Die-casting foundries need a robot to take hot castings out of the machine, dip them in a quench tank and set them down, shift after shift, where a person now works in heat, spray and fumes. The product is a six-axis industrial robot arm with the stand that carries it on the foundry's concrete floor. The control cabinet is bought separately and supplies 400 V three-phase and 24 V.

If drive power fails, every joint must hold. Someone at the robot's foot must then be able to free one joint at a time, using the 24 V supply. The gripper needs compressed air and four signal wires brought onto the arm. The connections at the foot must be shielded from falling flash and passing trolleys.

This is a middle-priced machine: foundries compare it with rivals, but downtime costs them more than the purchase. The maker is a medium-sized machine builder with sheet, welding, milling, turning, grinding, gear-cutting and paint shops. Foundries, forges, moulders, electronics firms and bearing dealers supply it.

| Need | Target or limit |
|---|---|
| Payload | 30 kg, its centre up to 250 mm ahead of the tool flange and 100 mm off its axis |
| Reach, upright axis to wrist centre | 2.43 m |
| Swing about the upright axis | ±150°, at 130°/s or more |
| Wrist | tilt ±100°, roll ±180° |
| Return to a taught position | within 0.2 mm |
| Floor room, stand and shield | 1,500 x 1,000 mm |
| Mass with stand | 1,250 kg at most |
| Protection | IP67 for motors, gears and electrics |
| Air temperature | 5 to 45 °C |
| Tool flange | ISO 9409-1-80-6-M8 |
| Volume | 300 a year |

**Design reasoning**

**What the die and the tank ask**

The arm must reach far and low with a load well ahead of its flange. I set the shoulder 200 mm ahead of the upright axis, with a lower arm of 890 mm and a forearm of 1,380 mm, 150 mm above the elbow. With the lower arm leaning 75° and the forearm 15° below level, the wrist centre is 200 + 860 + 1,333 + 39 = 2,432 mm out.

The payload acts up to 403 mm from the tilt axis (140 + 250 mm ahead, 100 mm aside), which gives 118 Nm. It acts 1.77 m from the elbow, which gives 521 Nm. For the rest I allow 130 kg of upper arm, centred 0.2 m ahead of the elbow, 25 kg of wrist at 1.3 m and 110 kg of lower arm, until castings are weighed.

**Where the motors go**

| Choice | At the brief's limits | Verdict |
|---|---|---|
| Elbow motor and gears at the elbow | The shoulder carries every moment beyond it, about 3,000 Nm. A bare output wheel and motor (34 kg at 0.89 m) add 300 Nm | Loses: far over the 1,900 Nm that one drive holds |
| Elbow driven from the shoulder by parallel bars | The forearm's moment goes to a drive of its own | Chosen |
| Tilt and turn motors in the wrist | 12.4 kg at 1.38 m adds 168 Nm at the elbow, and the motors sit in the die's heat | Loses |
| Wrist motors behind the elbow | They help to balance the forearm, but need long shafts | Chosen |
| Two-stage main gears | 12.3:1 a stage: a 185-tooth wheel, 740 mm across at module 4 | Loses |
| Bought cycloidal reducers | Less play, but 900 costly units a year; not costed | Set aside |
| Three spur stages | 151:1 with a 300 mm output wheel | Chosen |

**One gear train, three times**

Axes 1 to 3 share their wheels, but for the first pair of axis 1: 15/75 at module 1.25, 17/103 at module 2 and 15/75 at module 4. A 14 Nm motor gives 14 x 151.5 x 0.9 = 1,909 Nm, and 4,908 Nm at its 36 Nm peak. The last mesh, 47 mm wide, then carries 1,909 / 0.15 = 12.7 kN, which calls for case-hardened teeth. At peak it is 32.7 kN; how long teeth and bearings last, shift after shift, is still to be calculated.

Axis 1 must swing at 130°/s. The motor's 4 kW at 14 Nm means 2,730 rpm, which 151.5:1 would bring down to 108°/s. So its first pair has 18/72 teeth, on the same centres: 121.2:1 gives 135°/s and 14 x 121.2 x 0.9 = 1,527 Nm. With a fifth less torque it takes a quarter longer to gather speed, but it has no weight to hold.

Each shoulder shaft runs in tapered roller bearings, 130 mm bore in the case and 90 mm in the cover. Ten M16 screws clamp each arm to its shaft. At 260 Nm each holds about 81 kN, so plain steel friction (0.15) on a 48 mm radius passes 5.8 kNm. A diamond-coated shim and two 20 mm dowels add margin.

**Two ways to carry weight**

With the lower arm level, axis 2 sees 9.81 x (185 x 0.89 + 110 x 0.35) = 1,990 Nm, just over its rating. A spring balancer pushes on the lower arm 130 mm from the axis. Its 18 mm wire, 108 mm mean coil and 11 turns give 75 N/mm. Squeezed 103 mm on a 121 mm lever, it returns 930 Nm there. The drive's worst place is a lean of about 60°: gravity asks 1,726 Nm, while the spring, squeezed 48 mm on an 85 mm lever, gives 306 Nm. That leaves 1,420 Nm.

The forearm's balance weight is cast into the parallel arm, which always turns with the forearm. About 75 kg, 0.54 m behind the axis, gives 400 Nm. The price is that the forearm may rise no more than 30°, or the weight would near the gear case.

**A wrist driven through the tube**

Three small motors stand on the forearm's rear cover. One turns the 120 x 10 mm tube; two drive concentric shafts inside it, and bevel gears turn the tilt body and flange. The payload bends the tube's front end by about 0.1 mm. Rolling the tube also moves tilt and turn, so the controller must offset them.

| Axis | Holding load, Nm | Rated / peak, Nm |
|---|---|---|
| 1 | none; inertia only | 1,527 / 3,926 |
| 2 | 1,420, at 60° of lean | 1,909 / 4,908 |
| 3 | 521 + 319 + 255 − 400 = 695 with the forearm level; about a tenth more when it dips | 1,909 / 4,908 |
| 4 | 118 | 200 / 400 |
| 5 | 118; up to 144 with axis 6's load, which reacts on the tilt body through the mitre gears | 160 / 320 |
| 6 | 30 kg x 0.1 m = 29 | 45 / 80 |

On axes 4 to 6 the gears set the limit. The motors could give more, so the drives must limit their current.

**Holding it to the floor**

Three M20 bolts hold the base to a welded plinth of 850 mm, and six M20 anchors hold that. At full reach about 3.6 kNm tips the base. Over the shortest bolt lever of 463 mm that is 7.8 kN, or 32 MPa in an M20; hard stops multiply it. A steel pin under the frame meets the base's nose at the ends of axis 1. It is meant to bend before the frame breaks, and is then replaced. Whether it does, and how hard the stops pull on bolts, anchors and the foundry's concrete, must be worked out before release. Polyurethane buffers end axes 2 and 3.

**Materials and processes at 300 a year**

| Pieces | Material | Process |
|---|---|---|
| Base, frame, gear covers, lower arm, arm housing, tie rod, balancer housing | Ductile iron | Sand cast, milled and bored |
| Parallel arm with weight | Cast steel | Sand cast in one |
| Wrist housing and cover, rear cover, connection boxes | Aluminium A356 | Sand cast, machined |
| Spur gears and their pinion shafts | 16MnCr5; some wrist gears 42CrMo4 | Turned, hobbed; the 16MnCr5 case hardened and ground |
| Output shafts, pins, tool flange | 42CrMo4 | Turned |
| Spindle, forearm tube | S355 | Turned; sawn tube |
| Plinth, guard | S235 | Laser cut, rolled or folded, welded |
| Buffers, dampers | Polyurethane, NBR | Pressed in moulds |

Sand casting suits large cored shapes at this volume. It asks for draft, generally 1.5°, and 3 mm of stock on machined faces. One cover pattern serves both shoulders; only the tapped oil holes differ. Motors, bearings, seals, bevel gears, spring brakes and connectors are bought.

**Cables that twist in the column**

The harness rises through the hollow column of axis 1. Only 0.38 m of it twists. It is laid with the axis at 12°, so the far end is 177° away: 466°/m. Motor cores hang there loose, without jackets. Above, the harness runs through the lower arm to the rear box. A valve on the upper arm takes the air and two of the four signal wires.

**Building and servicing**

The gear trains, frame and base form one unit, which goes onto the plinth. The arms are lowered between the cases, shimmed, dowelled and screwed. The upper arm, finished wrist, harness and lids follow. Motors slide on their pads to set the mesh. Split glands and clips let the harness come out with its plugs on.

**Check against the brief**

The model that follows has neither the lines on to the gripper nor springs in the gears of axis 1. The guard's gap above two sockets and its strength against trolleys hold up its release; whether the same-side approach to taught positions is enough is settled on the first robot.

| Target | Verdict |
|---|---|
| 30 kg at the stated offset | Met for holding torque on every axis; cycle heating to be tested |
| Reach 2.43 m | Met with 2 mm to spare: 2,432 mm, with axis 3 at the end of its travel |
| Swing ±150° at 130°/s | Met: ±165°, and 2,730 rpm / 121.2 x 6 = 135°/s at the motor's rating; the speed is to be tested |
| Tilt ±100°, roll ±180° | Met: ±120°, ±200° |
| Return within 0.2 mm | Missed from either side: 0.04 mm of play a mesh gives 0.9 mm at full reach on axis 1. So the controller comes up to every taught position from the same side, at some cost in cycle time; to be tested. If axis 1 still strays by over 0.2 mm, its gears must be preloaded by springs, which still give when the gears are warm, and the teeth checked for the added load |
| Floor room | Met: 1,307 x 850 mm |
| Mass | Estimated at 1,125 kg; to be weighed |
| IP67 | To be tested; the motors, sockets and gripper valve must be ordered to it, which their specifications don't say yet |
| 5 to 45 °C | To be tested; the mesh play allows for gears 15 K warmer than their case |
| Tool flange | Met for screws, dowel hole, 50 mm pilot and rim. The rim is turned to the standard's 100 mm: 116 mm would suit the screws as well, but a tool that centres on the rim wouldn't fit |
| Joints hold and can be freed | Brakes on all six and a button for each; holding torque to be specified (axis 2 asks 1,420 / 151.5 = 9.4 Nm of its brake) and tested. A freed joint sinks under its load, so the arm must be slung or propped first; a warning plate by the buttons isn't in the model yet. The guard can stay in place: it is open toward the base, where it ends 428 mm behind the upright axis. The farthest button is 467 mm behind that axis, so a hand from the side reaches 39 mm in under the hood; to be tried in gloves, with the arm turned each way |
| Air and four signal wires | Met as far as the upper arm. Two of the wires work the valve; the lines on to the gripper are still to be laid out |
| Shielded connections | Steel guard, held by four M12 anchors through two feet welded to its sides; by its own 22 kg it would slide at a push of about 86 N (22 x 9.81 x 0.4). Still missed for trolleys: the foundry must give their mass and speed, and the anchors and the 3 mm sheet must be worked out for that blow. Missed for falling flash too: the signal socket and the upper end of the power socket reach about 30 mm ahead of the hood's edge, so the hood needs a lip over them, below the turning gear case |
| 300 a year, middle price | Processes suit the volume; not costed |

design.py (build123d, millimetres) builds the pieces and their assembly, and ends with product, the parts list, where each made piece names the folder of its shop programs. Its other words: bodies: what moves as one, the first standing still; joins: how the copies of a body hold; joints: a tree, each at 0 in the pose drawn; loops: pins that close a linkage; couples: gears, screws, belts and cables; springs: their two ends; order: each copy with the way it comes from, and how far; show: about six seconds of the product at work; stands: false if it is held, hung or bolted down; mounted: what a wall, door or bench holds; yearly: how many are made in a year; spec: the ratings, loads, sizes and flows of such a product; drives: what moves each axis; tools: tool points with their payload; harnesses: wires and cables with their ends, holds and runs, cut to length. Part 1 of 5:

FILE: design.py
"""Six-axis parallel-bar industrial robot, 2.43 m reach and 30 kg payload, on its plinth."""
import math
from collections import defaultdict, namedtuple
from functools import cache

from build123d import *


Gear = namedtuple("Gear", "module teeth shift thinned", defaults=[0, 0.02])  # thinned: its share of the backlash, in mm
Ring = namedtuple("Ring", "bore outside width")
Key = namedtuple("Key", "width height length")


def polar(radius, angle, about=(0, 0)):
    return about[0] + radius * math.cos(math.radians(angle)), about[1] + radius * math.sin(math.radians(angle))


def circle_of(radius, count, first=0):
    return [polar(radius, first + 360 * k / count) for k in range(count)]


def corners_of(x, y, about=(0, 0)):
    return [(about[0] + i * x, about[1] + j * y) for i, j in ((1, 1), (-1, 1), (-1, -1), (1, -1))]


def centres(a, b):
    return a.module * (a.teeth + b.teeth) / 2


def tip(gear):
    return gear.module * (gear.teeth + 2 + 2 * gear.shift)


# ---- Axes
SHOULDER_HEIGHT, SHOULDER_AHEAD = 680, 200
LOWER_ARM, CRANK, ELBOW_OFFSET, FOREARM, FLANGE_OUT = 890, 300, 150, 1380, 140
POSE = {1: 12, 2: -50, 3: 26, 4: 6, 5: -55, 6: -2.75}  # axis 3 counts from the lower arm; axis 6 lines up the drive shafts' pinions, for the wrist to go on
LIMITS = {1: (-165, 165), 2: (-70, 95), 3: (-60, 65), 4: (-200, 200), 5: (-120, 120), 6: (-400, 400)}
# The controller also keeps axis 2 + axis 3 over -30 degrees (counterweight), and the wrist off the base; each range is stated alone
SPEEDS = {1: 135, 2: 108, 3: 108, 4: 225, 5: 250, 6: 330}  # within the motors' rated speeds

# ---- Shop practice
CENTRE = (0, 0)
STOCK, DRAFT, LEAD_IN, RELIEF = 3, 1.5, 0.6, 2
TIGHT, SHRUNK, PLAY, SPIGOT_PLAY = 0.04, 0.1, 0.04, 0.12
SNUG, BALL_FIT = 0.02, 0.008  # interference of bearing rings, and of the inner rings of small ball bearings
# Hardened teeth go out to a gear grinder, who takes the quench's distortion off their flanks; they are hobbed here to that size
# A spur mesh has 0.04 of play, for run-out and gears 15 K warmer than their case; the pinions of axes 1 to 3 are ground to their case's measured centres
MOTOR_FLOAT = 0.6  # the motors slide on their pads, to set their pinions' mesh
LAPPED = 0.01  # thinning of the bevel gears' teeth: shimmed to their mounting distances, a pair has 0.02 of play
LID = 3
PITCH = {3: 0.5, 4: 0.7, 5: 0.8, 6: 1, 8: 1.25, 10: 1.5, 12: 1.75, 16: 2, 20: 2.5, 24: 3}
CLEARANCE = {3: 3.4, 4: 4.5, 5: 5.5, 6: 6.6, 8: 9, 10: 11, 12: 13.5, 16: 17.5, 20: 22}
HEAD = {3: (5.5, 2.5), 4: (7, 3), 5: (8.5, 4), 6: (10, 5), 8: (13, 6), 10: (16, 8), 12: (18, 10), 16: (24, 14), 20: (30, 17)}  # ISO 4762: across, key
DOWEL, PLUG = 8, 12
SHIM = 0.5  # nominal: each is chosen at assembly, for its bearings' preload, its bevel gear's mounting distance or the gap at its hub
END_FLOAT = 0.4  # of a lay shaft, between the rollers and the rib of its NJ bearing
GASKET, FOAM_GAP, RUBBER_GAP = 3, 2, 2.4  # foam is squeezed by a third, rubber by a fifth
SPACER, SPACER_HOLE = Ring(8.4, 12, 6), 11.5  # a screw through rubber clamps this steel bush

# ---- Catalogue bearings, seals and keys
BEARINGS = {
    "32028": Ring(140, 210, 45), "32926": Ring(130, 180, 32), "32920": Ring(100, 140, 25), "32018": Ring(90, 140, 32),
    "32918": Ring(90, 125, 23), "32008": Ring(40, 68, 19), "32006": Ring(30, 55, 17), "32005": Ring(25, 47, 15),
    "32004": Ring(20, 42, 15), "61828": Ring(140, 175, 18), "61816": Ring(80, 100, 10), "61809": Ring(45, 58, 7),
    "61907": Ring(35, 55, 10), "6004": Ring(20, 42, 12), "NJ1005": Ring(25, 47, 12), "6002": Ring(15, 32, 9),
    "6201": Ring(12, 32, 10), "6001": Ring(12, 28, 8), "22206": Ring(30, 62, 20), "NA4907": Ring(35, 55, 20), "NJ203": Ring(17, 40, 12),
    "NJ202": Ring(15, 35, 11)}
SHIM_BORES = {"32028": 190, "32018": 126, "32918": 116, "32006": 48, "32005": 41, "32004": 36, "6004": 36, "NJ1005": 41, "6002": 28, "6001": 23}  # the housing abutments: they clear rollers and cage
CAGE_ROOM = 6  # free depth behind the cup of a main bearing
SEALS = {
    "Column seal": Ring(140, 170, 12), "Column top seal": Ring(90, 110, 10), "Shoulder seal": Ring(130, 160, 12),
    "Elbow seal": Ring(50, 62, 7), "Rod seal": Ring(40, 50, 4), "Nose seal": Ring(120, 140, 12), "Drive shaft seal": Ring(42, 55, 7),
    "Tilt seal": Ring(80, 95, 5), "Cross shaft seal": Ring(20, 35, 6), "Flange seal": Ring(40, 55, 7), "Inner shaft seal": Ring(16, 22, 3)}
CAPS = {"Elbow cap": (80, 10), "Rod cap": (62, 7), "Wrist cap": (100, 10)}  # pierced, levered out and renewed at a service
CIRCLIPS = {30: Ring(28.6, 37, 1.5), 35: Ring(33, 41, 1.5), 95: Ring(85, 98.5, 3)}  # DIN 471 and 472, as they lie in their grooves
OUTPUT_KEY, MIDDLE_KEY, FIRST_KEY, SMALL_KEY = Key(16, 10, 40), Key(12, 8, 22), Key(6, 6, 14), Key(5, 5, 12)

# ---- Plinth and guard
PLINTH_D, PLINTH_HEIGHT, PLINTH_TOP, PLINTH_WALL = 850, 125, 20, 8
POST_AT, POST_TURN, POST_LEG, POST_WALL, POST_HEIGHT = (176, -302), -64, 70, 6, 205
POST_TIE = (35, 36)
ANCHORS, ANCHOR_RADIUS, ANCHOR_HOLE = (30, 90, 142, -142, -90, -30), 380, 46  # clear of the base, for a socket spanner from above
GUARD_LINE = [(-880, 0), (-880, 222), (-636, 428), (-428, 428)]
GUARD_WIDTH, GUARD_ASIDE, GUARD_SHEET = 520, 30, 3
GUARD_FOOT, GUARD_FOOT_AT, GUARD_ANCHORS = (70, 6, 400), -860, [(35, 42), (365, 42)]  # leg, thickness and length

# ---- Base: z from its foot
BASE_RIM, BASE_TOP, BASE_SEAT, BASE_WALL, FOOT_TOP, NOSE_TOP = 8, 195, 175, 15, 55, 232
BASE_DRUM = [(0, BASE_RIM), (313, BASE_RIM), (312, 30, 4), (307, 36, 4), (302, 168, 12), (284, 175, 5), (280, BASE_TOP, 8), (142, BASE_TOP, 6), (136, 180, 4), (0, 180)]
BASE_ROOM = [(0, 0), (293, 0), (288, 150, 20), (255, 180, 10), (160, 180, 8), (150, 162, 8), (100, 162, 10), (92, 118, 6), (0, 118)]
BASE_TAIL = [(-505, -198, 22), (-150, -198, 22), (-150, 198, 22), (-505, 198, 22)]
BASE_FOOT = [(-268, 150, 10), (-40, 150, 10), (-40, 304, 10), (-268, 290, 28)]
BASE_NOSE = [(270, -42, 10), (427, -36, 22), (427, 36, 22), (270, 42, 10)]
FOOT_BOLTS, NOSE_BOLT = [(-225, 250), (-225, -250)], (390, 0)
BASE_PADS, BASE_BAND = [(-305, 135), (-305, -135)], (-369, 0)
SLOPE_AT, SLOPE_ANGLE = (-432, 0, 125), 45
PANEL, PANEL_WINDOW, PANEL_THICK, BUTTON_HOLE = (360, 172), (324, 136), 6, 8
PANEL_SCREWS = [(x, y) for x in (-168, -56, 56, 168) for y in (-77, 77)]
POWER_SOCKET, POWER_WINDOW, POWER_SCREWS = (-125, 0), (35, 82), (16, 51.5)  # heavy-duty housing, size 16B: holes at 32 x 103
SIGNAL_SOCKET, USER_SOCKET, AIR_INLET, EARTH_STUD = (-66, 38), (-66, -4), (-66, -42), (-91, -52)
RESOLVER_BOARD, RESOLVER_BOARD_AT, BRAKE_BOARD, BRAKE_BOARD_AT = (130, 116), (30, 0), (54, 116), (129, 0)
BOARD_THICK, BOARD_MARGIN, STANDOFF = 1.6, 5, 12
CELL_AT, CELL_PEGS = (5, 40), [(2.7, 6), (49.2, -6)]  # the AA holder on the resolver board
BUTTONS = [(14, 16 * k - 40) for k in range(6)]
FLOOR_SCREWS = [polar(302, a) for a in (25, 70, 105, -25, -70, -105)] + [(x, y) for x in (-340, -470) for y in (-190, 190)]
BASE_POST, BASE_CLIP_Z, BASE_EARTH_Z = (-110, 80), 72, 100  # the face of a post that looks at the connector plate

# ---- Gear cases of axes 1 to 3: x toward the motor, z out of the joint face
CASE_Y, CASE_TAIL, COLUMN_Z, COLUMN_TAIL = 248, 221, -405, 139
CASE_PEAR = [(0, 0, 194), (332, -82, 45), (349, -40, 45), (349, 40, 45), (332, 82, 45)]
CASE_RIM, CASE_BACK, CASE_FLOOR, CASE_BOSS, CASE_NECK = 29, -72, -58, -48, -108
CASE_SCREWS = [polar(177, 90 + 30 * k) for k in range(7)] + [(x, s * y) for s in (1, -1) for x, y in ((83, 163), (166, 146), (250, 128), (332, 110), (379, 42))]
CASE_DOWELS = [polar(180, 258), (292, 121)]
COVER_RIM, COVER_ROOM, COVER_TAIL, COVER_PAD, COVER_TOP = 17, 21, 31, 43, 72
COVER_SEAT, BOTTOM_SEAT, SCREW_POCKET, SPOT_FACE = 16, 11, 30, 18
SCREW_BOSS = 46  # in the oil room, round each screw's pocket
COVER_DOME = [(0, 5), (191, 5), (190, 19, 5), (150, 47, 150), (93, 68, 4), (90, COVER_TOP, 2), (0, COVER_TOP)]
COVER_FILLER, PLUG_BOSS, CAP_D, SMALL_CAP_D = (-29, 130), 62, 160, 48
COVER_DRAIN = (312, -85)
SHOULDER_LEVEL = (-170, 0)  # in the cases' inner walls: the oil of axes 2 and 3 stands at the main bearings' middle
OUTPUT_WHEEL, MIDDLE_PINION = Gear(4, 75, -0.4), Gear(4, 15, 0.4)
MIDDLE_WHEEL, FIRST_PINION = Gear(2, 103, -0.3), Gear(2, 17, 0.3)
FIRST_WHEEL, MOTOR_PINION = Gear(1.25, 75, -0.3), Gear(1.25, 15, 0.3)
TOWER_WHEEL, TOWER_PINION = Gear(1.25, 72, -0.3), Gear(1.25, 18, 0.3)  # axis 1 has to turn faster; the centres are the same
OUTPUT_LAYER, MIDDLE_LAYER, FIRST_LAYER = (-55, -8), (-6, 18), (-33, -9)
OUTPUT_SEAT, MIDDLE_SEAT, FIRST_SEAT, SMALL_SEAT = 120, 40, 22, 16
MOTOR_AT, MIDDLE_AT = (305, 0), (centres(OUTPUT_WHEEL, MIDDLE_PINION), 0)
SPAN, LONG_SIDE, SHORT_SIDE = math.dist(MOTOR_AT, MIDDLE_AT), centres(MIDDLE_WHEEL, FIRST_PINION), centres(FIRST_WHEEL, MOTOR_PINION)
FIRST_WAY = -math.degrees(math.acos((SPAN**2 + LONG_SIDE**2 - SHORT_SIDE**2) / (2 * SPAN * LONG_SIDE)))
FIRST_AT = polar(LONG_SIDE, FIRST_WAY, MIDDLE_AT)
MIDDLE_BOSS_D, MIDDLE_BOSS = 86, -86
HUB_SCREWS, HUB_FACE, HUB_INSIDE, HUB_WASHER, CABLE_BORE = circle_of(48, 10, 18), 136, 82, 6, 64
HUB_DOWELS, HUB_DOWEL, HUB_DOWEL_LENGTH, COLUMN_DOWELS = circle_of(26, 2), 20, 80, circle_of(61, 2)
OUTER_BEARING, COLUMN_BEARING, TOWER_LIFT, TOWER_ROOF = 24, -160, 101, -137
COLUMN_END = SHOULDER_HEIGHT + COLUMN_Z - BASE_SEAT
SKIRT, SKIRT_SCREWS, SKIRT_SPACER = (152, 268), [polar(177, a) for a in (165, 225, 285)], Ring(6.4, 14, 25)
SYNC_AT, SYNC_WIDTH, SYNC_SCREWS = (0, 0, -392), 44, [(-12, 0), (12, 0)]  # the bracket by which axis 1 is set to its zero
SYNC_LINE = [(1.5, -9), (1.5, 20), (32, 20), (60, -38)]
DRAINS = [(230, 75), (130, -95)]

# ---- Frame: from the middle of axis 2
FRAME_TOP, TOWER_TOP = -228, -222
COLUMN_PLAN = [(-72, -180, 20), (32, 0, 240), (-72, 180, 20), (-258, 187, 30), (-366, 0, 140), (-258, -187, 30)]
COLUMN_ROOM = [(-84, -156, 20), (6, 0, 216), (-84, 156, 20), (-248, 156, 20), (-338, 0, 116), (-248, -156, 20)]
BEAM_ROOM = [(-604, -37, 14), (-372, -37, 14), (-372, 40, 14), (-332, 117, 14), (-604, 117, 14)]
BEAM_SIDE = [(-300, -320, 8), (-560, -296, 60), (-640, -264, 60), (-738, -264, 8), (-738, -178, 8), (-650, -165, 10), (-610, FRAME_TOP - 2, 30), (-300, FRAME_TOP - 2, 8)]
# The lower arm's buffers meet the frame (axis 2) and the parallel arm (axis 3) just past the controller's limits.
BUFFER, STOP_RADIUS, FRONT_BUFFER, REAR_BUFFER, OVERRUN = (50, 70, 24), 155, 7, 77, 1
BUFFER_POCKET = 18
KEEPER, KEEPER_SUNK, KEEPER_SCREW = (16, 32, 2), 4, 12  # a strap on the lug, let into the buffer's side, keeps it from turning
FRONT_STOP, REAR_STOP = FRONT_BUFFER - LIMITS[2][1] - OVERRUN, REAR_BUFFER - LIMITS[2][0] + OVERRUN
GUSSET = [(-70, -80, 8), (-135, -245, 8), (-80, -245, 8), (*polar(188, FRONT_STOP), 8), (*polar(100, FRONT_STOP), 8)]
STOP_RIB = [(*polar(100, REAR_STOP), 6), (*polar(190, REAR_STOP), 6), (*polar(190, REAR_STOP + 16), 12), (*polar(100, REAR_STOP + 45), 6)]
CRANK_BUFFER = (-245, -119)  # on the frame: it catches the parallel arm before the counterweight meets the gear case
LIFTING_LUG, LIFTING_EYE = [(-140, 166, 34), (-140, 100, 30), (-10, 170, 30)], 25
REST_PAD, BEAM_HOLE, RIM_HOLE = (-392, 301), (-593, -262), polar(177, CASE_TAIL + 135)  # they hold it on the machine
STOP_PIN_AT, STOP_PIN_D, STOP_PIN_SEAT, STOP_PIN_TOP, STOP_PIN_END = (-553, 20), 42, 38, -305, -472  # it meets the base's nose, and bends to take a blow
STOP_WEB, STOP_WEB_TURN = 35, 70  # a web across the beam ties the pin's boss to the side wall and the motor tower
COLUMN_FILLER, COLUMN_LID, COLUMN_GLAND, COLUMN_LID_SCREWS = (-140, -100), 146, 50, circle_of(65, 6)
COLUMN_LEVEL, TOWER_SIDE, VENT = 146, 73, 10  # the level plug of axis 1, over its joint face: the oil stands in the upper bearings, whose pockets are vented, with room above it to swell
FRAME_CLIPS = {"right": ((-316, -46), 170, 13), "left": ((-262, 122), 35, 18)}  # place, turn and size
CLIP_POST = 40

# ---- Motors: z from the flange, into the motor
Motor = namedtuple("Motor", "side flange length spigot screw spread nose nose_d shank rated peak")
LARGE, SMALL = Motor(134, 14, 140, 60, 10, 55, 42, 30, 16, 14, 36), Motor(88, 12, 225, 40, 6, 35, 24, 22, 12, 3, 8)
MOTOR_REAR_SCREWS, TERMINAL, TERMINAL_HOLE = [(0, 35), (0, -35)], (20, 42, 28), 52
MOTOR_BOX = [(-68, -44, 20), (-36, -68, 20), (45, -82, 60), (132, -72, 20), (132, 22, 20), (104, 54, 20), (-36, 68, 20), (-68, 42, 20)]
MOTOR_BOX_SCREWS = [(-58, -38), (-58, 36), (45, -72), (120, -61), (120, 20), (40, 51)]
MOTOR_BOX_DEPTH, BOX_WALL, MOTOR_GLANDS = 36, 6, [(100, -44), (100, -14)]

# ---- Lower arm: z along it
ARM_HALF, ARM_HEAD_HALF, ARM_WALL, ARM_EDGE, ARM_SLOT = 98, 72, 13, 16, 30
ARM_SIDE = [(0, 0, 120), (52, -18, 124), (82, 595, 60), (0, LOWER_ARM, 50), (-100, 795, -80), (-60, 152, -40)]
ARM_WINDOW = [(200, -66, 5), (0, 0, 5), (20, 300, 5), (-200, 300, 5), (-200, -220, 5), (200, -220, 5)]
# The balancer's rim dips into a cored port in the rear wall while the rear buffers give
ARM_PORT, ARM_PORT_AT, ARM_PORT_HALF = [(-40, -22, 12), (24, -22, 12), (24, 58, 12), (-40, 122, 12)], 394, 34
ARM_CREASE, ARM_CREASE_ANGLE = (-20, 625), 40
ARM_BADGE = [(12, 272, 12), (118, 146, 12), (150, 184, 12), (56, 318, 12)]
LUG_FACE = ARM_HALF + 1 + BUFFER[1] - KEEPER_SUNK
LUG_ROOT, LUG_DRAFT, FRONT_SEAT, REAR_SEAT = 88, 1, polar(BUFFER[2], FRONT_BUFFER + 90), polar(BUFFER[2], REAR_BUFFER - 90)
STOP_LUG = [(*polar(144, FRONT_BUFFER, FRONT_SEAT), 4), (*polar(170, FRONT_BUFFER, FRONT_SEAT), 4), (*polar(198, 40), 100),
            (*polar(180, REAR_BUFFER, REAR_SEAT), 4), (*polar(130, REAR_BUFFER, REAR_SEAT), 4), (*polar(156, 36), 60)]
ARM_HOLES, ARM_CLIPS, ARM_EARTH = [(73, 457), (73, 498)], [(100, -32, 270), (90, -20, 630)], (100, 30, 270)
CHEEK_HOLES, CHEEK_SEAM, HUB_RIBS = [polar(99, a, ARM_SIDE[1]) for a in (-15, -29, -65, -79)], polar(121, -32, ARM_SIDE[1]), [(-25, 164), (-55, 152), (-85, 124)]
DAMPERS, DAMPER_WIDTH, DAMPER_SET, DAMPER_PAD, DAMPER_TAB = [((93, 673), 18), ((6, 558), 180)], 40, 27, 20, SPACER.width

# ---- Parallel arm and tie rod
WEIGHT_OUTER = [(-338, 108, 10), (-570, 188, 14), (-598, 60, 200), (-590, -97, 14), (-522, -134, 14), (-445, -18, 14), (-419, 6, 14), (-365, 86, 14)]
WEIGHT_INNER = [(-331, 118, 10), (-636, 226, 14), (-668, 85, 200), (-650, -88, 14), (-522, -144, 14), (-438, -22, 14), (-414, 3, 14), (-359, 85, 14)]
WEIGHT_Y, WEIGHT_HOLE, WEIGHT_POCKET = (104, 275), (-572, 8), [(-400, 100, 24), (-610, 170, 30), (-615, -60, 30), (-525, -85, 30)]
UP_STOP, DOWN_STOP, CRANK_HUB_D = FRONT_BUFFER + LIMITS[3][0] - OVERRUN, REAR_BUFFER + LIMITS[3][1] + OVERRUN, 232
CRANK_WEB = [(*polar(60, DOWN_STOP), 8), (*polar(188, DOWN_STOP), 8), (-470, 104, 30), (-466, 34, 30), (-270, -78, 60), (-10, -120, 20),
             (*polar(186, UP_STOP - 18), 8), (*polar(186, UP_STOP), 8), (*polar(60, UP_STOP), 8)]
CRANK_HOLES = [(-170, 10), (0, -98)]
CRANK_ROOT, CRANK_ROOT_FACE = [(-262, 35, 48), (-400, 70, 40), (-305, 5, 50)], 170
ROD_Y, ROD_HALF, ROD_EYE, ROD_DEPTH, EYE_RING = 61, 16, 45, 27, Ring(68, 78, 1.5)
ROD_LINE = [(0, 20), (0, 410), (18, 490), (18, 700), (2, 765), (0, LOWER_ARM - 20)]
ROD_PIN_SEAT, ROD_PIN_DEPTH, ROD_PIN_HEAD, ROD_HOLES = 40, 30, 43, [(0, 80), (0, LOWER_ARM - 80)]

# ---- Balancer: z from its trunnions toward the lower arm
TRUNNION, TRUNNION_SEAT, BALANCER_PIN, BALANCER_Y, BALANCER_HALF = (-705, -100), 36, (122, 45), 40, 95
PIN_D, PIN_TIP, PIN_PLAY, EYE_GAP = 25, 22, 0.03, 13  # the pin's journal is f7, between two press seats
BALANCER_SHELL = [(0, -80), (42, -80), (44, -83), (84, -82, 14), (84, 55, 6), (81, 62, 6), (81, 335, 6), (84, 342, 6), (84, 368), (0, 368)]
BALANCER_BORE, BALANCER_FLOOR, BALANCER_MOUTH, PISTON_AT, PISTON_ROD_D = 138, -62, 365, 270, 32
BORE_END = 213  # past the piston's place when the buffers of axis 2 are pressed home
BALANCER_SCREWS = circle_of(76.5, 8, 22.5)
SPRING_D, SPRING_WIRE, SPRING_COILS, SPRING_FREE = 126, 18, 11, 404
BRACKET_LEAN, BRACKET_THICK = -81, 30
BRACKET_SIDE, BRACKET_SCREWS = [(0, 0, 44), (140, -30, 14), (140, 30, 14)], [(135, -24), (135, 0), (135, 24), (88, 0)]

# ---- Arm housing: from the elbow, x along the tube
EAR_INSIDE, EAR_OUTSIDE, LEVER_WEB, ELBOW_BOSS, ELBOW_BEARING = 78, 115, 110, 132, 86
STUB_THREAD, STUB_PITCH, STUB_PILOT, STUB_HEXAGON = 27, 2, 36, 32
EAR_SIDE = [(-86, 150, 8), (-86, 10, 60), (-45, -68, 45), (32, -68, 55), (140, 52, 60), (222, 150, 8)]
EAR_FRONT = [(EAR_OUTSIDE + 5, -100, 2), (EAR_OUTSIDE + 5, 42, 2), (78, 146, 2), (-78, 146, 2), (-EAR_OUTSIDE - 5, 42, 2), (-EAR_OUTSIDE - 5, -100, 2)]
LEVER_SIDE = [(-CRANK, 0, 36), (-135, -22, 70), (-10, -28, 42), (-20, -4, 28), (-140, 64, -40), (-200, 6, 30)]
BARREL = [(0, -80), (116, -80), (108, -48, 20), (85, 12, 30), (85, 238, 4), (80, 253), (0, 253)]
NOSE, REAR_FACE, REAR_FLOOR, REAR_BACK, REAR_PAD = 250, -90, -160, -178, -190
NOSE_BEARING, SYNC_HOLES = 203, [(88, 28), (-64, 14)]
PAD_TOP, PAD_SCREWS = 243, corners_of(62, 28, (118, 0))
TUBE_WHEEL, ROLL_PINION, ROLL_WHEEL = Gear(1.5, 127, -0.35), Gear(1.5, 13, 0.35), Gear(1, 139)
TILT_WHEEL, TURN_WHEEL, WRIST_PINION = Gear(1, 127), Gear(1, 121), Gear(1, 17)
ROLL_LAYER, TURN_LAYER, TILT_LAYER, TUBE_LAYER = (-158, -144), (-142, -130), (-128, -116), (-112, -92)
ROLL_AT = polar(centres(TUBE_WHEEL, ROLL_PINION), 169)
WRIST_MOTORS = {4: polar(centres(ROLL_WHEEL, WRIST_PINION), 37, ROLL_AT), 5: polar(centres(TILT_WHEEL, WRIST_PINION), 27), 6: polar(centres(TURN_WHEEL, WRIST_PINION), -80)}
REAR_CASE, REAR_ROOM = [(0, 0, 123), (*ROLL_AT, 93)], [(0, 0, 101), (*ROLL_AT, 75)]
REAR_SCREWS = [polar(111, a) for a in (55, 78, -22, -48, -125)] + [polar(82.5, a, ROLL_AT) for a in (97, 140, 185, 230)]
REAR_DOWELS, REAR_PLUG, REAR_CLIP = [polar(114, -35), polar(82, 162, ROLL_AT)], (-128, 68), (-140, 20, 24)
REAR_DRAIN = (0, -122.5, -108)  # under the rear cover
TUBE_SCREWS, TUBE_DOWELS, SPINDLE_BORE, REAR_BEARING = circle_of(36.5, 8, 22.5), circle_of(36.5, 2), 50, -84
REAR_BOX = [(72, 72, 50), (-40, 78, 50), (-108, 101, -20), (-112, 25, 55), (-15, -92, 32), (55, -92, 32), (85, -30, 37)]
REAR_BOX_SCREWS = [(102, 99), (20, 116), (-66, 108), (-147, 53), (-141, -9), (-84, -57), (-22, -113), (66, -111), (112, -30), (113, 40)]
REAR_BOX_DEPTH, REAR_GLAND, USER_OUTLET, AIR_OUTLET = 57, (84, -44), (-128, 12), (-112, 52)
VALVE_PLATE, VALVE_AT = [(250, -44, 4), (250, 80), (44, 80), (44, -44, 4)], (132, -14)
VALVE_SHIELD, SHIELD_TIE = [(-22, 0, 3), (172, 0), (172, 142, 3), (-22, 142, 3)], (-8, 69, 268)
DECK, VALVE_SCREWS = 8, [(VALVE_AT[0] + s * 25, VALVE_AT[1]) for s in (1, -1)]
STAY_AT, STAY_TURN, STAY_LENGTH, STAY_SIDE = (190, 52), -7, 675, 25

# ---- Tube and wrist: the wrist's sizes count from its centre
TUBE_D, TUBE_WALL, TUBE_ENDS, TUBE_COLLAR_D, NOSE_RING_D, NOSE_RING_FLARE = 120, 10, (276, 1030), 128, 158, 16
TUBE_SEAT, TUBE_SPIGOTS = 100.6, (100, 60)  # the tube's ground ends are shrunk on spindle and flange: three lengths, for the lathe's sake
SET_SCREW, DOG, LOCK_INSET = 10, 7, 22  # a dog point clocks and locks each of the two joints
WRIST_FACE, WRIST_PLATE, TUBE_FLANGE = -244, 15, 14
WRIST_FLANGE = [(108, 70, 32), (-108, 70, 32), (-108, -55, 40), (-78, -104, 30), (78, -104, 30), (108, -55, 40)]
WRIST_SCREWS = [(s * y, z) for s in (1, -1) for y, z in ((90, 44), (72, 56), (54, 56), (74, -78), (52, -91))]
WRIST_DOWELS, WRIST_PLATE_SCREWS = [(-84, -52), (84, -52)], [(20, 56), (-20, -91)]
WRIST_ROWS = [(-236, 105, 63, -94), (-160, 103, 62, -92), (-100, 99, 60, -72), (-40, 90, 56, -56)]  # x, half width, top, bottom
CHEEK_R, CHEEK_INSIDE, CHEEK_FACE, WRIST_BOSS, WRIST_ROOM, WRIST_WALL = 92, 34.5, 92, 130, 54, -112
CHEEK_PAD = 34  # cast faces of fork and tilt body stand 3.5 apart; only this machined pad comes within 1
CARRIER_D, CARRIER_FACE, FRONT_BEARING = 95, 113, -288
OIL_WAYS = [(y, s * z, end) for y, z, end in ((64, 31, -66), (-64, 28, -32)) for s in (1, -1)]  # from the oil room to both bevel stages
RIGHT_CHEEK = [(0, CHEEK_INSIDE), (CHEEK_R, CHEEK_INSIDE, 4), (CHEEK_R, 88, 10), (62, 112, 8), (58, WRIST_BOSS, 2), (0, WRIST_BOSS)]
WRIST_COVER = [(0, CHEEK_FACE - STOCK), (CHEEK_R, CHEEK_FACE - STOCK), (91, 102, 3), (76, 104, 10), (42, 118, 20), (0, 118)]
WRIST_COVER_SCREWS, WRIST_COVER_SEAT = circle_of(85.5, 10, 18), CHEEK_FACE + 9
SUMP_AT, SUMP_Z, SUMP_LID, SUMP_WINDOW = (-184, 0), -97, (72, 112), (46, 86)
SUMP_SCREWS = corners_of(29, 49, SUMP_AT) + [(SUMP_AT[0] + s * 29, 0) for s in (1, -1)]
SUMP_RAIL, RAIL_HOLES, FLANGE_HOLES = 88, [(-206, -86), (-164, -86)], [(WRIST_FACE + 10, z) for z in (17, 35)]
SHAFT_PINION, LAY_WHEEL = Gear(1.5, 25), Gear(1.5, 49)
TILT_BEVEL, TILT_CROWN = Gear(2, 15, 0.25, LAPPED), Gear(2, 75, -0.25, LAPPED)
TURN_BEVEL, TURN_CROWN, MITRE = Gear(1.5, 15, 0.25, LAPPED), Gear(1.5, 60, -0.25, LAPPED), Gear(3, 16, 0, LAPPED)
# A crown wheel slides onto its spigot, and is screwed and dowelled to a flange over its shim; two threads take a puller
Flange = namedtuple("Flange", "d spigot back screw length seat screws dowel dowels pullers")  # back, seat: from the cones' apex
TILT_FLANGE = Flange(85, 36, 25, 8, 25, 21, corners_of(*polar(31, 30)), (8, 24), circle_of(31, 2), circle_of(46, 2, 90))
TURN_FLANGE = Flange(54, 25, 20, 6, 20, 20, circle_of(20, 4, 45), (6, 20), circle_of(20, 2), circle_of(20, 2, 90))
PULLER = 6
MITRE_HEXAGON, MITRE_FACE, MITRE_SEAT, MITRE_D, END_WASHER = 17, 16, (16.2, 34), 51, Ring(8.4, 23, 4)
LAY_Y, LAY_SEAT, TILT_MESH, TURN_MESH = centres(SHAFT_PINION, LAY_WHEEL), (-243, -203), (-239, -225), (-221, -207)
TILT_LAY_BEARING, TURN_LAY_BEARING, PINION_SEAT, TILT_BORES, TURN_BORES = -97, -66, 14, (22, 12), (14, 9)
OUTER_SHAFT, INNER_SHAFT, SHAFT_SHANK, CROSS_PIN = Ring(23, 35, 0), 16, 25, 5
BUSH, BUSH_FLANGE, BUSH_SUNK, SEAL_DEPTH = Ring(INNER_SHAFT, 22, 16), Ring(INNER_SHAFT, 28, 3), 1.1, 18  # each bush of the inner shaft has a seal right behind it
SHAFT_TIP, SHAFT_CONE, SHAFT_NOSE, FUNNEL, PIN_SINK = 15.2, 2, 10, 2.5, 6.5  # a coned nose, a funnel and sunk pin holes take the inner shaft through them unharmed
TILT_R, TILT_HALF, TILT_BACK, TILT_NOSE, TILT_LID, NIPPLE = 74, 33, -62, 119, (60, 60, 7), 6
TILT_SCREWS, TILT_LID_SCREWS = [polar(31, s * a) for s in (1, -1) for a in (60, 90, 120)], corners_of(23, 23)
TOOL_D, TOOL_PILOT, TOOL_CIRCLE = 100, 50, 80  # ISO 9409-1-80-6-M8
TOOL_SCREWS, ADAPTER, STEM_SIDE, STEM_WALL, STEM_LENGTH = circle_of(TOOL_CIRCLE / 2, 6, 30), 14, 50, 4, 90

# ---- Planes that look out of a link
RIGHT, LEFT, AHEAD = Plane.XZ, Plane((0, 0, 0), (1, 0, 0), (0, 1, 0)), Plane.YZ
SLOPE = Plane(SLOPE_AT, (0, -1, 0), (-math.sin(math.radians(SLOPE_ANGLE)), 0, math.cos(math.radians(SLOPE_ANGLE))))
TAIL_WAY = (polar(1, CASE_TAIL)[0], 0, polar(1, CASE_TAIL)[1])
CASES = {
    1: Plane((-SHOULDER_AHEAD, 0, COLUMN_Z), (*polar(1, COLUMN_TAIL), 0), (0, 0, -1)),
    2: Plane((0, CASE_Y, 0), TAIL_WAY, (0, 1, 0)),
    3: Plane((0, -CASE_Y, 0), TAIL_WAY, (0, -1, 0))}
TOWER_AT = polar(MOTOR_AT[0], COLUMN_TAIL, (-SHOULDER_AHEAD, 0))
TOWER_LEVEL = Plane((TOWER_AT[0], TOWER_AT[1] + TOWER_SIDE, COLUMN_Z + COLUMN_LEVEL), (1, 0, 0), (0, 1, 0))
BARREL_AXIS = Plane((0, 0, ELBOW_OFFSET), (0, 1, 0), (1, 0, 0))
REAR_SUMP = Plane(REAR_DRAIN, (1, 0, 0), (0, -1, 0))
TUBE_LOCKS = [Plane((side * TUBE_D / 2, 0, end - side * LOCK_INSET), (0, 0, 1), (side, 0, 0)) for end, side in zip(TUBE_ENDS, (-1, 1))]
SYNC_SEAT, POST_FACE = Plane(SYNC_AT, (0, 1, 0), (1, 0, 0)), Plane((*BASE_POST, 0), (0, 0, 1), (-1, 0, 0))
BUFFER_SEATS = [
    Plane(RIGHT.location * Rot(0, 0, angle) * Pos(STOP_RADIUS, hand * BUFFER[2], side * LUG_ROOT) * Rot(-hand * side * LUG_DRAFT, 0, 0)
          * Pos(0, 0, side * (ARM_HALF - LUG_ROOT + 1 + BUFFER[1] / 2)) * Rot(90 * hand, 0, 0))
    for side in (1, -1) for angle, hand in ((FRONT_BUFFER, 1), (REAR_BUFFER, -1))]
KEEPER_SEATS = [
    Plane(RIGHT.location * Rot(0, 0, angle) * Pos(STOP_RADIUS, hand * (BUFFER[2] + KEEPER_SCREW), side * LUG_FACE) * Rot(0, 0, 90 + 90 * hand) * Rot(0, 90 - 90 * side, 0))
    for side in (1, -1) for angle, hand in ((FRONT_BUFFER, 1), (REAR_BUFFER, -1))]
PIN_NOW = polar(math.hypot(*BALANCER_PIN), math.degrees(math.atan2(BALANCER_PIN[1], BALANCER_PIN[0])) - POSE[2])
BALANCER_LENGTH = math.dist(PIN_NOW, TRUNNION)


# ======== Outlines and bodies
def closed(arcs):
    """The face inside arcs (start, middle, end) and the straight lines between them."""
    edges = []
    for arc, following in zip(arcs, arcs[1:] + arcs[:1]):
        if math.dist(arc[0], arc[2]) > 1e-6:
            edges.append(Edge.make_three_point_arc(*arc))
        if math.dist(arc[2], following[0]) > 1e-6:
            edges.append(Edge.make_line(arc[2], following[0]))
    return Face(Wire(edges))


def rounded(corners):
    """A polygon of corners (x, y) or (x, y, radius)."""
    if sum(a[0] * b[1] - b[0] * a[1] for a, b in zip(corners, corners[1:] + corners[:1])) < 0:
        corners = corners[::-1]
    arcs = []
    for before, here, after in zip(corners[-1:] + corners[:-1], corners, corners[1:] + corners[:1]):
        at, radius = Vector(here[:2]), sum(here[2:])
        back, on = (Vector(before[:2]) - at).normalized(), (Vector(after[:2]) - at).normalized()
        half = math.radians(back.get_angle(on)) / 2
        ways = (back / math.tan(half), (back + on).normalized() * (1 / math.sin(half) - 1), on / math.tan(half)) if radius else [Vector()] * 3
        arcs.append([tuple(at + way * radius) for way in ways])
    return closed(arcs)


def belt(wheels, grow=0):
    """The outline drawn anticlockwise round circles (x, y, radius); a negative radius is a hollow."""
    wheels = [((x, y), radius + grow) for x, y, radius in wheels]
    normals = [math.degrees(math.atan2(b[1] - a[1], b[0] - a[0]) - math.acos((ra - rb) / math.dist(a, b))) for (a, ra), (b, rb) in zip(wheels, wheels[1:] + wheels[:1])]
    arcs = []
    for k, (at, radius) in enumerate(wheels):
        sweep = (normals[k] - normals[k - 1]) % 360 - 360 * (radius < 0)
        arcs.append([polar(radius, normals[k - 1] + sweep * part, at) for part in (0, 0.5, 1)])
    return closed(arcs)


def oblong(width, height, radius=0, at=CENTRE):
    return rounded([(*corner, radius) for corner in corners_of(width / 2, height / 2, at)])


def disc(d, at=CENTRE):
    return Face(Wire.make_circle(d / 2, Plane((*at, 0))))


def hexagon(across):
    return rounded(circle_of(across / math.sqrt(3), 6))


def grown(outline, by):
    return Face(outline.outer_wire().offset_2d(by))


def prism(outline, z0, z1):
    return Solid.extrude(Pos(0, 0, z0) * outline, (0, 0, z1 - z0))


def rod(d, z0, z1, at=CENTRE):
    return Solid.make_cylinder(d / 2, abs(z1 - z0), Plane((*at, min(z0, z1))))


def slab(outline, z0, z1, edge=0, taper=DRAFT):
    """A cast body that narrows from z0 to z1, where its edge is rounded."""
    with BuildPart(mode=Mode.PRIVATE) as body:
        add(prism(outline, z0, z1))
        if taper:
            draft([f for f in body.faces() if abs(f.normal_at().Z) < 0.5], Plane((0, 0, z0), z_dir=(0, 0, z1 - z0)), taper)
        if edge:
            fillet(body.faces().sort_by(Axis.Z)[-1 if z1 > z0 else 0].edges(), edge)
    return body.part.solid()


def pillow(outline, half, edge, middle=0, taper=DRAFT):
    """Two slabs back to back, parted in the middle."""
    return slab(outline, middle, middle + half, edge, taper).fuse(slab(outline, middle, middle - half, edge, taper)).clean()


def spun(profile):
    """A body turned about z from corners (radius, z) or (radius, z, fillet)."""
    return Solid.revolve(Plane.XZ * rounded(profile), 360, Axis.Z)


def folded(line, thickness, width):
    """Sheet bent along a line of corners (its middle), one thickness of radius inside."""
    points, sides = [Vector(p) for p in line], ([], [])
    ways = [(b - a).normalized() for a, b in zip(points, points[1:])]
    for at, before, after in zip(points, ways[:1] + ways, ways + ways[-1:]):
        mitre, turn = (before + after).cross(Vector(0, 0, -1)) / (1 + before.dot(after)), before.cross(after).Z
        for side, hand in zip(sides, (1, -1)):
            corner = at + mitre * hand * thickness / 2
            side.append((corner.X, corner.Y, 0 if abs(turn) < 1e-6 else thickness * (1 if turn * hand > 0 else 2)))
    return prism(rounded(sides[0] + sides[1][::-1]), 0, width)


# ======== Features. Each shapes the piece in hand and is noted on it, for its programs.
def note(piece, kind, **sizes):
    vars(piece).setdefault("features", defaultdict(list))[kind].append(sizes)


def cut_holes(piece):
    """The holes that have been set out on a piece are cut in one go."""
    tools = vars(piece).get("features", {}).pop("uncut", [])
    if tools:
        add([seat * hole["tool"] for hole in tools for seat in hole["planes"]], mode=Mode.SUBTRACT)


def finished(piece):
    with piece:
        cut_holes(piece)
    part = piece.part
    part.features = vars(piece).get("features", defaultdict(list))
    return part


def hollow(piece, *rooms):
    """Ends the outside of a casting, and takes its cored rooms out."""
    note(piece, "casting", skin=piece.part, rooms=rooms)
    for room in rooms:
        add(room, mode=Mode.SUBTRACT)


def seat_plane(plane, at, z, outward):
    return Plane(plane.from_local_coords((*at, z)), plane.x_dir, plane.z_dir * math.copysign(1, outward))


def face(piece, plane, outline, z, stock=STOCK):
    """Mills a face at z; the stock's sign is the side that it looks to."""
    cut = plane * prism(outline, z, z + stock + math.copysign(1, stock))
    note(piece, "face", plane=seat_plane(plane, CENTRE, z, stock), outline=plane * Pos(0, 0, z) * outline, stock=abs(stock))
    add(cut, mode=Mode.SUBTRACT)


def bore(piece, plane, at, mouth, *steps, cored=True):
    """A stepped bore from its mouth inward: (diameter, floor), ... A cored one keeps a cast relief under its last floor."""
    seat = seat_plane(plane, at, mouth, mouth - steps[0][1])
    steps = [(d, abs(mouth - floor)) for d, floor in steps]
    cut, core, above = [(0, 0), (steps[0][0] / 2 + LEAD_IN, 0)], [(0, STOCK + 1)], 0
    for k, (d, depth) in enumerate(steps):
        cut += [(d / 2, -above if k else -LEAD_IN), (d / 2, -depth)]
        core += [(d / 2 - STOCK, core[-1][1]), (d / 2 - STOCK, STOCK - depth)]
        above = depth
    core[-1] = (core[-1][0], -above - RELIEF)
    relief = [(core[-1][0], -above), core[-1]] if cored else []
    note(piece, "bore", plane=seat, steps=steps, core=seat * spun(core + [(0, core[-1][1])]) if cored else None)
    add(seat * spun(cut + relief + [(0, (cut + relief)[-1][1])]), mode=Mode.SUBTRACT)


def flats(piece, across, z0, z1):
    """Mills a hexagon on a shaft's end, from z0 to z1."""
    note(piece, "flats", plane=seat_plane(Plane.XY, CENTRE, z0, z0 - z1), outline=Pos(0, 0, z0) * hexagon(across), depth=abs(z1 - z0))
    add(prism(disc(2 * across) - hexagon(across), z0, z1), mode=Mode.SUBTRACT)


def drill(piece, plane, spots, z0, z1, d, kind="drilled", pitch=None):
    """Holes from z0 to z1: drilled, reamed, flat (a counterbore) or tapped (z1 ends the thread)."""
    depth, pitch = abs(z1 - z0), (pitch or PITCH[d]) if kind == "tapped" else 0
    pilot = {"tapped": round(d - pitch + 0.01, 1), "reamed": d - (0.2 if d <= 13 else 0.5)}.get(kind, d)
    drilled = depth + {"tapped": 2.5 * pitch, "reamed": 0.5 * (d <= HUB_DOWEL)}.get(kind, 0)
    point = 0 if kind == "flat" else pilot / 2 / math.tan(math.radians(59))
    tool = spun([(0, 0), (d / 2, 0), (d / 2, -depth)] + [(pilot / 2, -z) for z in sorted({depth, drilled})] * (pilot < d) + [(0, -drilled - point)])
    seats = [seat_plane(plane, at, z0, z0 - z1) for at in spots]
    note(piece, "holes", planes=seats, d=d, depth=depth, how=kind, pitch=pitch, pilot=pilot, drilled=drilled, point=point)
    note(piece, "uncut", planes=seats, tool=tool)


def tap(piece, plane, spots, z0, z1, d, pitch=None):
    drill(piece, plane, spots, z0, z1, d, "tapped", pitch)


def ream(piece, plane, spots, z0, z1, d):
    drill(piece, plane, spots, z0, z1, d, "reamed")


def counterbore(piece, plane, spots, top, seat, through, screw, d=None):
    drill(piece, plane, spots, top, seat, d or HEAD[screw][0] + 1.5, "flat")
    drill(piece, plane, spots, seat, through, CLEARANCE[screw])


def stepped(start, steps, inside=False):
    """Corners (radius, z) of lands (diameter, end) or (diameter, end, bevel at the end, bevel at the start), with a lead-in on every edge."""
    corners, sign = [], -1 if inside else 1
    for k, (d, end, *bevels) in enumerate(steps):
        for z, way, other in ((start, 1, k - 1), (end, -1, k + 1)):
            rise = sign * (d - steps[other][0]) / 2 if 0 <= other < len(steps) else math.inf
            edge = min(dict(zip((-1, 1), bevels)).get(way, LEAD_IN), rise, (end - start) / (1 if bevels else 2.5))
            corners += [(d / 2 - sign * edge, z), (d / 2, z + way * edge)][::way] if edge > 0 else [(d / 2, z)]
        start = end
    return [c for k, c in enumerate(corners) if not k or math.dist(c, corners[k - 1]) > 1e-6]


def turn(piece, start, outside, inside=(), floor=None):
    """A turned body: lands (diameter, end) from start on. A blind bore begins at its floor."""
    outer, inner = stepped(start, outside), stepped(start if floor is None else floor, inside, True)
    if floor is not None:
        inner = [(0, start), (0, floor), (inside[0][0] / 2, floor)] + inner[2:]
    note(piece, "turned", outer=outer, inner=inner[2:] if floor is not None else inner, blind=floor is not None)
    revolve(Plane.XZ * rounded(outer + (inner or [(0, start), (0, outer[-1][1])])[::-1]), Axis.Z)


def thread(piece, d, pitch, tip_z, end_z, inside=False):
    note(piece, "thread", d=d, pitch=pitch, tip=tip_z, end=end_z, inside=inside)
    if inside:
        add(rod(d, tip_z, end_z), mode=Mode.SUBTRACT)


def groove(piece, d, z0, z1):
    note(piece, "groove", d=d, z0=z0, z1=z1)
    add(rod(d + 8, z0, z1) - rod(d, z0, z1), mode=Mode.SUBTRACT)


def half_tooth(gear, radius, teeth=None):
    """Half the angle that an involute tooth of 20 degrees takes up at a radius."""
    teeth, pressure = teeth or gear.teeth, math.radians(20)
    roll = math.acos(min(1, gear.module * teeth / 2 * math.cos(pressure) / radius))
    thickness = math.pi / 2 + 2 * gear.shift * math.tan(pressure) - gear.thinned / gear.module
    return math.degrees(thickness / teeth + math.tan(pressure) - pressure - math.tan(roll) + roll)


def teeth(piece, gear, z0, z1):
    """One spur tooth on +x, and its pattern round the root."""
    root, over = tip(gear) / 2 - 2.25 * gear.module, tip(gear) / 2 + 0.1 * gear.module
    foot = max(root, gear.module * gear.teeth / 2 * math.cos(math.radians(20)))
    shares = [(0, 0.1, 0.3), (0.3, 0.62, 1)] if gear.teeth < 30 else [(0, 0.45, 1)]  # a pinion's flank takes two arcs
    flank = [[root] * 3] + [[foot + share * (over - foot) for share in arc] for arc in shares]
    outline = closed([[polar(r, side * half_tooth(gear, r)) for r in arc[::-side]] for side in (-1, 1) for arc in flank[::-side]])
    note(piece, "teeth", gear=gear, z0=z0, z1=z1)
    cut_holes(piece)
    rim = rod(2 * over + 4, z0, z1) - rod(2 * root, z0, z1)
    tooth = piece.part & prism(outline, z0, z1) & rim
    add(rim, mode=Mode.SUBTRACT)
    add(piece.part.fuse(*(Rot(0, 0, 360 * k / gear.teeth) * tooth for k in range(gear.teeth)), glue=True), clean=False, mode=Mode.REPLACE)


def key_outline(key):
    return belt([(s * (key.length - key.width) / 2, 0, key.width / 2) for s in (1, -1)])


def key_plane(key, d, z):
    """The floor of a DIN 6885 keyseat on +x."""
    return Plane((d / 2 - 0.6 * key.height, 0, z), (0, 0, 1), (1, 0, 0))


def keyseat(piece, key, d, z):
    note(piece, "keyseat", key=key, plane=key_plane(key, d, z))
    add(key_plane(key, d, z) * prism(key_outline(key), 0, key.height), mode=Mode.SUBTRACT)


def keyway(piece, key, d, z0, z1):
    reach = d / 2 + 0.4 * key.height + 0.3
    note(piece, "keyway", width=key.width + PLAY, reach=reach, z0=z0, z1=z1)
    add(prism(oblong(reach, key.width + PLAY, at=(reach / 2, 0)), z0, z1), mode=Mode.SUBTRACT)


def sheet(piece, outline, thickness, holes=(), windows=()):
    """A flat blank with holes [(spots, diameter), ...] and windows."""
    with BuildSketch() as blank:
        add(outline)
        for spots, d in holes:
            with Locations(*spots):
                Circle(d / 2, mode=Mode.SUBTRACT)
        for window in windows:
            add(window, mode=Mode.SUBTRACT)
    note(piece, "sheet", blank=blank.sketch.face(), thickness=thickness)
    extrude(blank.sketch, thickness, dir=(0, 0, 1))


def bent(piece, plane, line, thickness, width):
    note(piece, "bent", plane=plane, line=line, thickness=thickness, width=width)
    add(plane * folded(line, thickness, width))


# ======== Plinth, guard and base
def make_plinth_ring():
    with BuildPart() as p:
        with BuildSketch():
            Circle(PLINTH_D / 2)
            Circle(PLINTH_D / 2 - PLINTH_WALL, mode=Mode.SUBTRACT)
        extrude(amount=PLINTH_HEIGHT - PLINTH_TOP)
    return finished(p)


def make_plinth_top():
    with BuildPart() as p:
        sheet(p, disc(PLINTH_D), PLINTH_TOP, [([CENTRE], 400), ([polar(ANCHOR_RADIUS, a) for a in ANCHORS], ANCHOR_HOLE)])
        tap(p, Plane.XY, FOOT_BOLTS + [NOSE_BOLT], PLINTH_TOP, -6, 20)
    return finished(p)


def make_plinth_lug():  # for an M20 floor anchor, tightened through the hole above it
    rim = [polar(PLINTH_D / 2 - PLINTH_WALL, a) for a in (-7, 0, 7)]
    with BuildPart() as p:
        sheet(p, closed([rim, [polar(40, a, (ANCHOR_RADIUS, 0)) for a in (107, 180, 253)]]), PLINTH_TOP, [([(ANCHOR_RADIUS, 0)], CLEARANCE[20])])
    return finished(p)


def make_plinth_post():
    with BuildPart() as p:
        extrude(rounded([(0, 0), (POST_LEG, 0), (POST_LEG, POST_WALL), (POST_WALL, POST_WALL), (POST_WALL, POST_LEG), (0, POST_LEG)]), POST_HEIGHT)
        drill(p, AHEAD, [(POST_TIE[0], POST_TIE[1] + s * 10) for s in (1, -1)], 0, POST_WALL, 8)  # for a cable tie
    return finished(p)


def make_guard_hood():
    with BuildPart() as p:
        bent(p, RIGHT, GUARD_LINE, GUARD_SHEET, GUARD_WIDTH)
    return finished(p)


def make_guard_side():
    (rear, _), (_, knee), (ridge, top), (front, _) = GUARD_LINE
    lap = GUARD_SHEET / 2
    with BuildPart() as p:
        sheet(p, rounded([(rear - lap, 0), (front, 0), (front, top + lap, 12), (ridge, top + lap, 6), (rear - lap, knee + lap, 6)]), GUARD_SHEET)
    return finished(p)

def make_guard_foot():  # its flat leg takes two M12 floor anchors, outside the guard
    leg, wall, length = GUARD_FOOT
    with BuildPart() as p:
        bent(p, AHEAD, [(leg, wall / 2), (wall / 2, wall / 2), (wall / 2, leg)], wall, length)
        drill(p, Plane.XY, GUARD_ANCHORS, wall, 0, 14)
    return finished(p)


def make_base():
    hub = BASE_SEAT - (HUB_FACE - HUB_INSIDE)
    with BuildPart() as room:
        add(spun(BASE_ROOM))
        add(slab(grown(rounded(BASE_TAIL), -BASE_WALL), 0, 178, 0).split(SLOPE.offset(-BASE_WALL), Keep.BOTTOM))
        add(SLOPE * prism(oblong(*PANEL_WINDOW, 10), -BASE_WALL - 5, 5))
        add([Rot(0, 0, a) * prism(oblong(230, 16, at=(200, 0)), 128, BASE_TOP) for a in (0, 65, 130, -65, -130)], mode=Mode.SUBTRACT)  # ribs
        add(slab(oblong(24, 32, 4, (BASE_POST[0] + 12, BASE_POST[1])), BASE_TOP, BASE_CLIP_Z - 30, 2, 0), mode=Mode.SUBTRACT)
    with BuildPart() as p:
        add(spun(BASE_DRUM))
        add(slab(rounded(BASE_TAIL), BASE_RIM, BASE_TOP - 1, 10).split(SLOPE, Keep.BOTTOM))
        add(slab(rounded(BASE_NOSE), BASE_RIM, NOSE_TOP, 3, 1))
        for side in (1, -1):
            add(slab(rounded([(x, side * y, r) for x, y, r in BASE_FOOT]), BASE_RIM, FOOT_TOP, 6))
            add(Rot(0, 0, side * 122) * (RIGHT * pillow(rounded([(280, 40, 5), (342, 40, 5), (310, 174, 8), (280, 174, 5)]), 8, 4, taper=0)))
        add([slab(oblong(60, 70, 8, at), BASE_TOP - 4, BASE_TOP + 4, 2) for at in BASE_PADS])
        add(slab(oblong(50, 360, 6, BASE_BAND), BASE_TOP - 4, BASE_TOP + 3, 2).split(SLOPE, Keep.BOTTOM))
        add([slab(disc(62, at), BASE_RIM, -STOCK) for at in FOOT_BOLTS + [NOSE_BOLT]])
        nose_pocket = AHEAD * prism(oblong(48, 120, 8, (0, FOOT_TOP + 60)), 345, 440)
        nose_waist = RIGHT * prism(rounded([(440, FOOT_TOP + 3), (440, 174), (400, 174, 6), (372, 150, 10), (372, FOOT_TOP + 3, 10)]), -45, 45)
        hollow(p, room.part, nose_pocket, nose_waist)
        for at in FOOT_BOLTS + [NOSE_BOLT]:
            face(p, Plane.XY, disc(70, at), 0, -STOCK)
        face(p, Plane.XY, disc(200), hub, -STOCK)
        bore(p, Plane.XY, CENTRE, 180, (140, BASE_SEAT - SHIM), (CABLE_BORE, hub - STOCK - 1))
        drill(p, Plane.XY, HUB_SCREWS, BASE_SEAT - SHIM, hub, CLEARANCE[16])
        ream(p, Plane.XY, COLUMN_DOWELS, BASE_SEAT - SHIM, BASE_SEAT - 14, DOWEL)
        drill(p, Plane.XY, [NOSE_BOLT], NOSE_TOP, 170, 32)
        drill(p, Plane.XY, FOOT_BOLTS + [NOSE_BOLT], FOOT_TOP, 0, CLEARANCE[20])
        tap(p, SLOPE, PANEL_SCREWS, 0, -10, 6)
        tap(p, Plane.XY, BASE_PADS, BASE_TOP + 4, BASE_TOP - 6, 8)
        tap(p, Plane.XY, FLOOR_SCREWS, BASE_RIM, BASE_RIM + 11, 5)
        tap(p, POST_FACE, [(BASE_CLIP_Z, 0), (BASE_EARTH_Z, 0)], 0, -12, 6)
    return finished(p)


def make_base_floor():
    with BuildSketch() as plan:
        Circle(310)
        add(grown(rounded(BASE_TAIL), -1))
        with Locations(*FOOT_BOLTS):
            Circle(36, mode=Mode.SUBTRACT)
    with BuildPart() as p:
        sheet(p, plan.sketch, 2, [(FLOOR_SCREWS, CLEARANCE[5])])
    return finished(p)


def board_holes(size, at=CENTRE):
    return corners_of(size[0] / 2 - BOARD_MARGIN, size[1] / 2 - BOARD_MARGIN, at)


def make_connector_plate():
    standoffs = board_holes(RESOLVER_BOARD, RESOLVER_BOARD_AT) + board_holes(BRAKE_BOARD, BRAKE_BOARD_AT)
    buttons = [(BRAKE_BOARD_AT[0] + x, y) for x, y in BUTTONS]
    with BuildPart() as p:
        sheet(p, oblong(*PANEL, 8), PANEL_THICK, [(PANEL_SCREWS, CLEARANCE[6]), (buttons, BUTTON_HOLE)], [oblong(*POWER_WINDOW, 3, POWER_SOCKET)])
        drill(p, Plane.XY, standoffs, PANEL_THICK, 0, 4.2)
        tap(p, Plane.XY, corners_of(*POWER_SCREWS, POWER_SOCKET), PANEL_THICK, -2, 4)
        tap(p, Plane.XY, [SIGNAL_SOCKET, USER_SOCKET], PANEL_THICK, -2, 20, 1)
        tap(p, Plane.XY, [AIR_INLET], PANEL_THICK, -2, 12, 1)
    return finished(p)


def make_plate_gasket():
    with BuildPart() as p:
        sheet(p, oblong(*PANEL, 8), GASKET, [(PANEL_SCREWS, CLEARANCE[6])], [oblong(*PANEL_WINDOW, 10)])
    return finished(p)


def make_resolver_board():
    with BuildPart() as p:
        sheet(p, oblong(*RESOLVER_BOARD), BOARD_THICK, [(board_holes(RESOLVER_BOARD), 3.2), ([(CELL_AT[0] + x, CELL_AT[1] + y) for x, y in CELL_PEGS], 2.6)])
    return finished(p)


def make_brake_board():
    with BuildPart() as p:
        sheet(p, oblong(*BRAKE_BOARD), BOARD_THICK, [(board_holes(BRAKE_BOARD), 3.2)])
    return finished(p)


# ======== Frame and its three gear cases
def gear_room():
    """The oil room of a gear case, with the boss of the first shaft"""
    with BuildPart(mode=Mode.PRIVATE) as room:
        add(slab(belt(CASE_PEAR, -CASE_RIM), STOCK + 5, CASE_FLOOR, 6))
        add(slab(disc(66, FIRST_AT), CASE_FLOOR - 5, CASE_BOSS), mode=Mode.SUBTRACT)
    return room.part


def bracket_seat(side):
    lean = polar(1, BRACKET_LEAN)
    return Plane((TRUNNION[0], BALANCER_Y + side * (BALANCER_HALF + 1), TRUNNION[1]), (lean[0], 0, lean[1]), (0, side, 0))
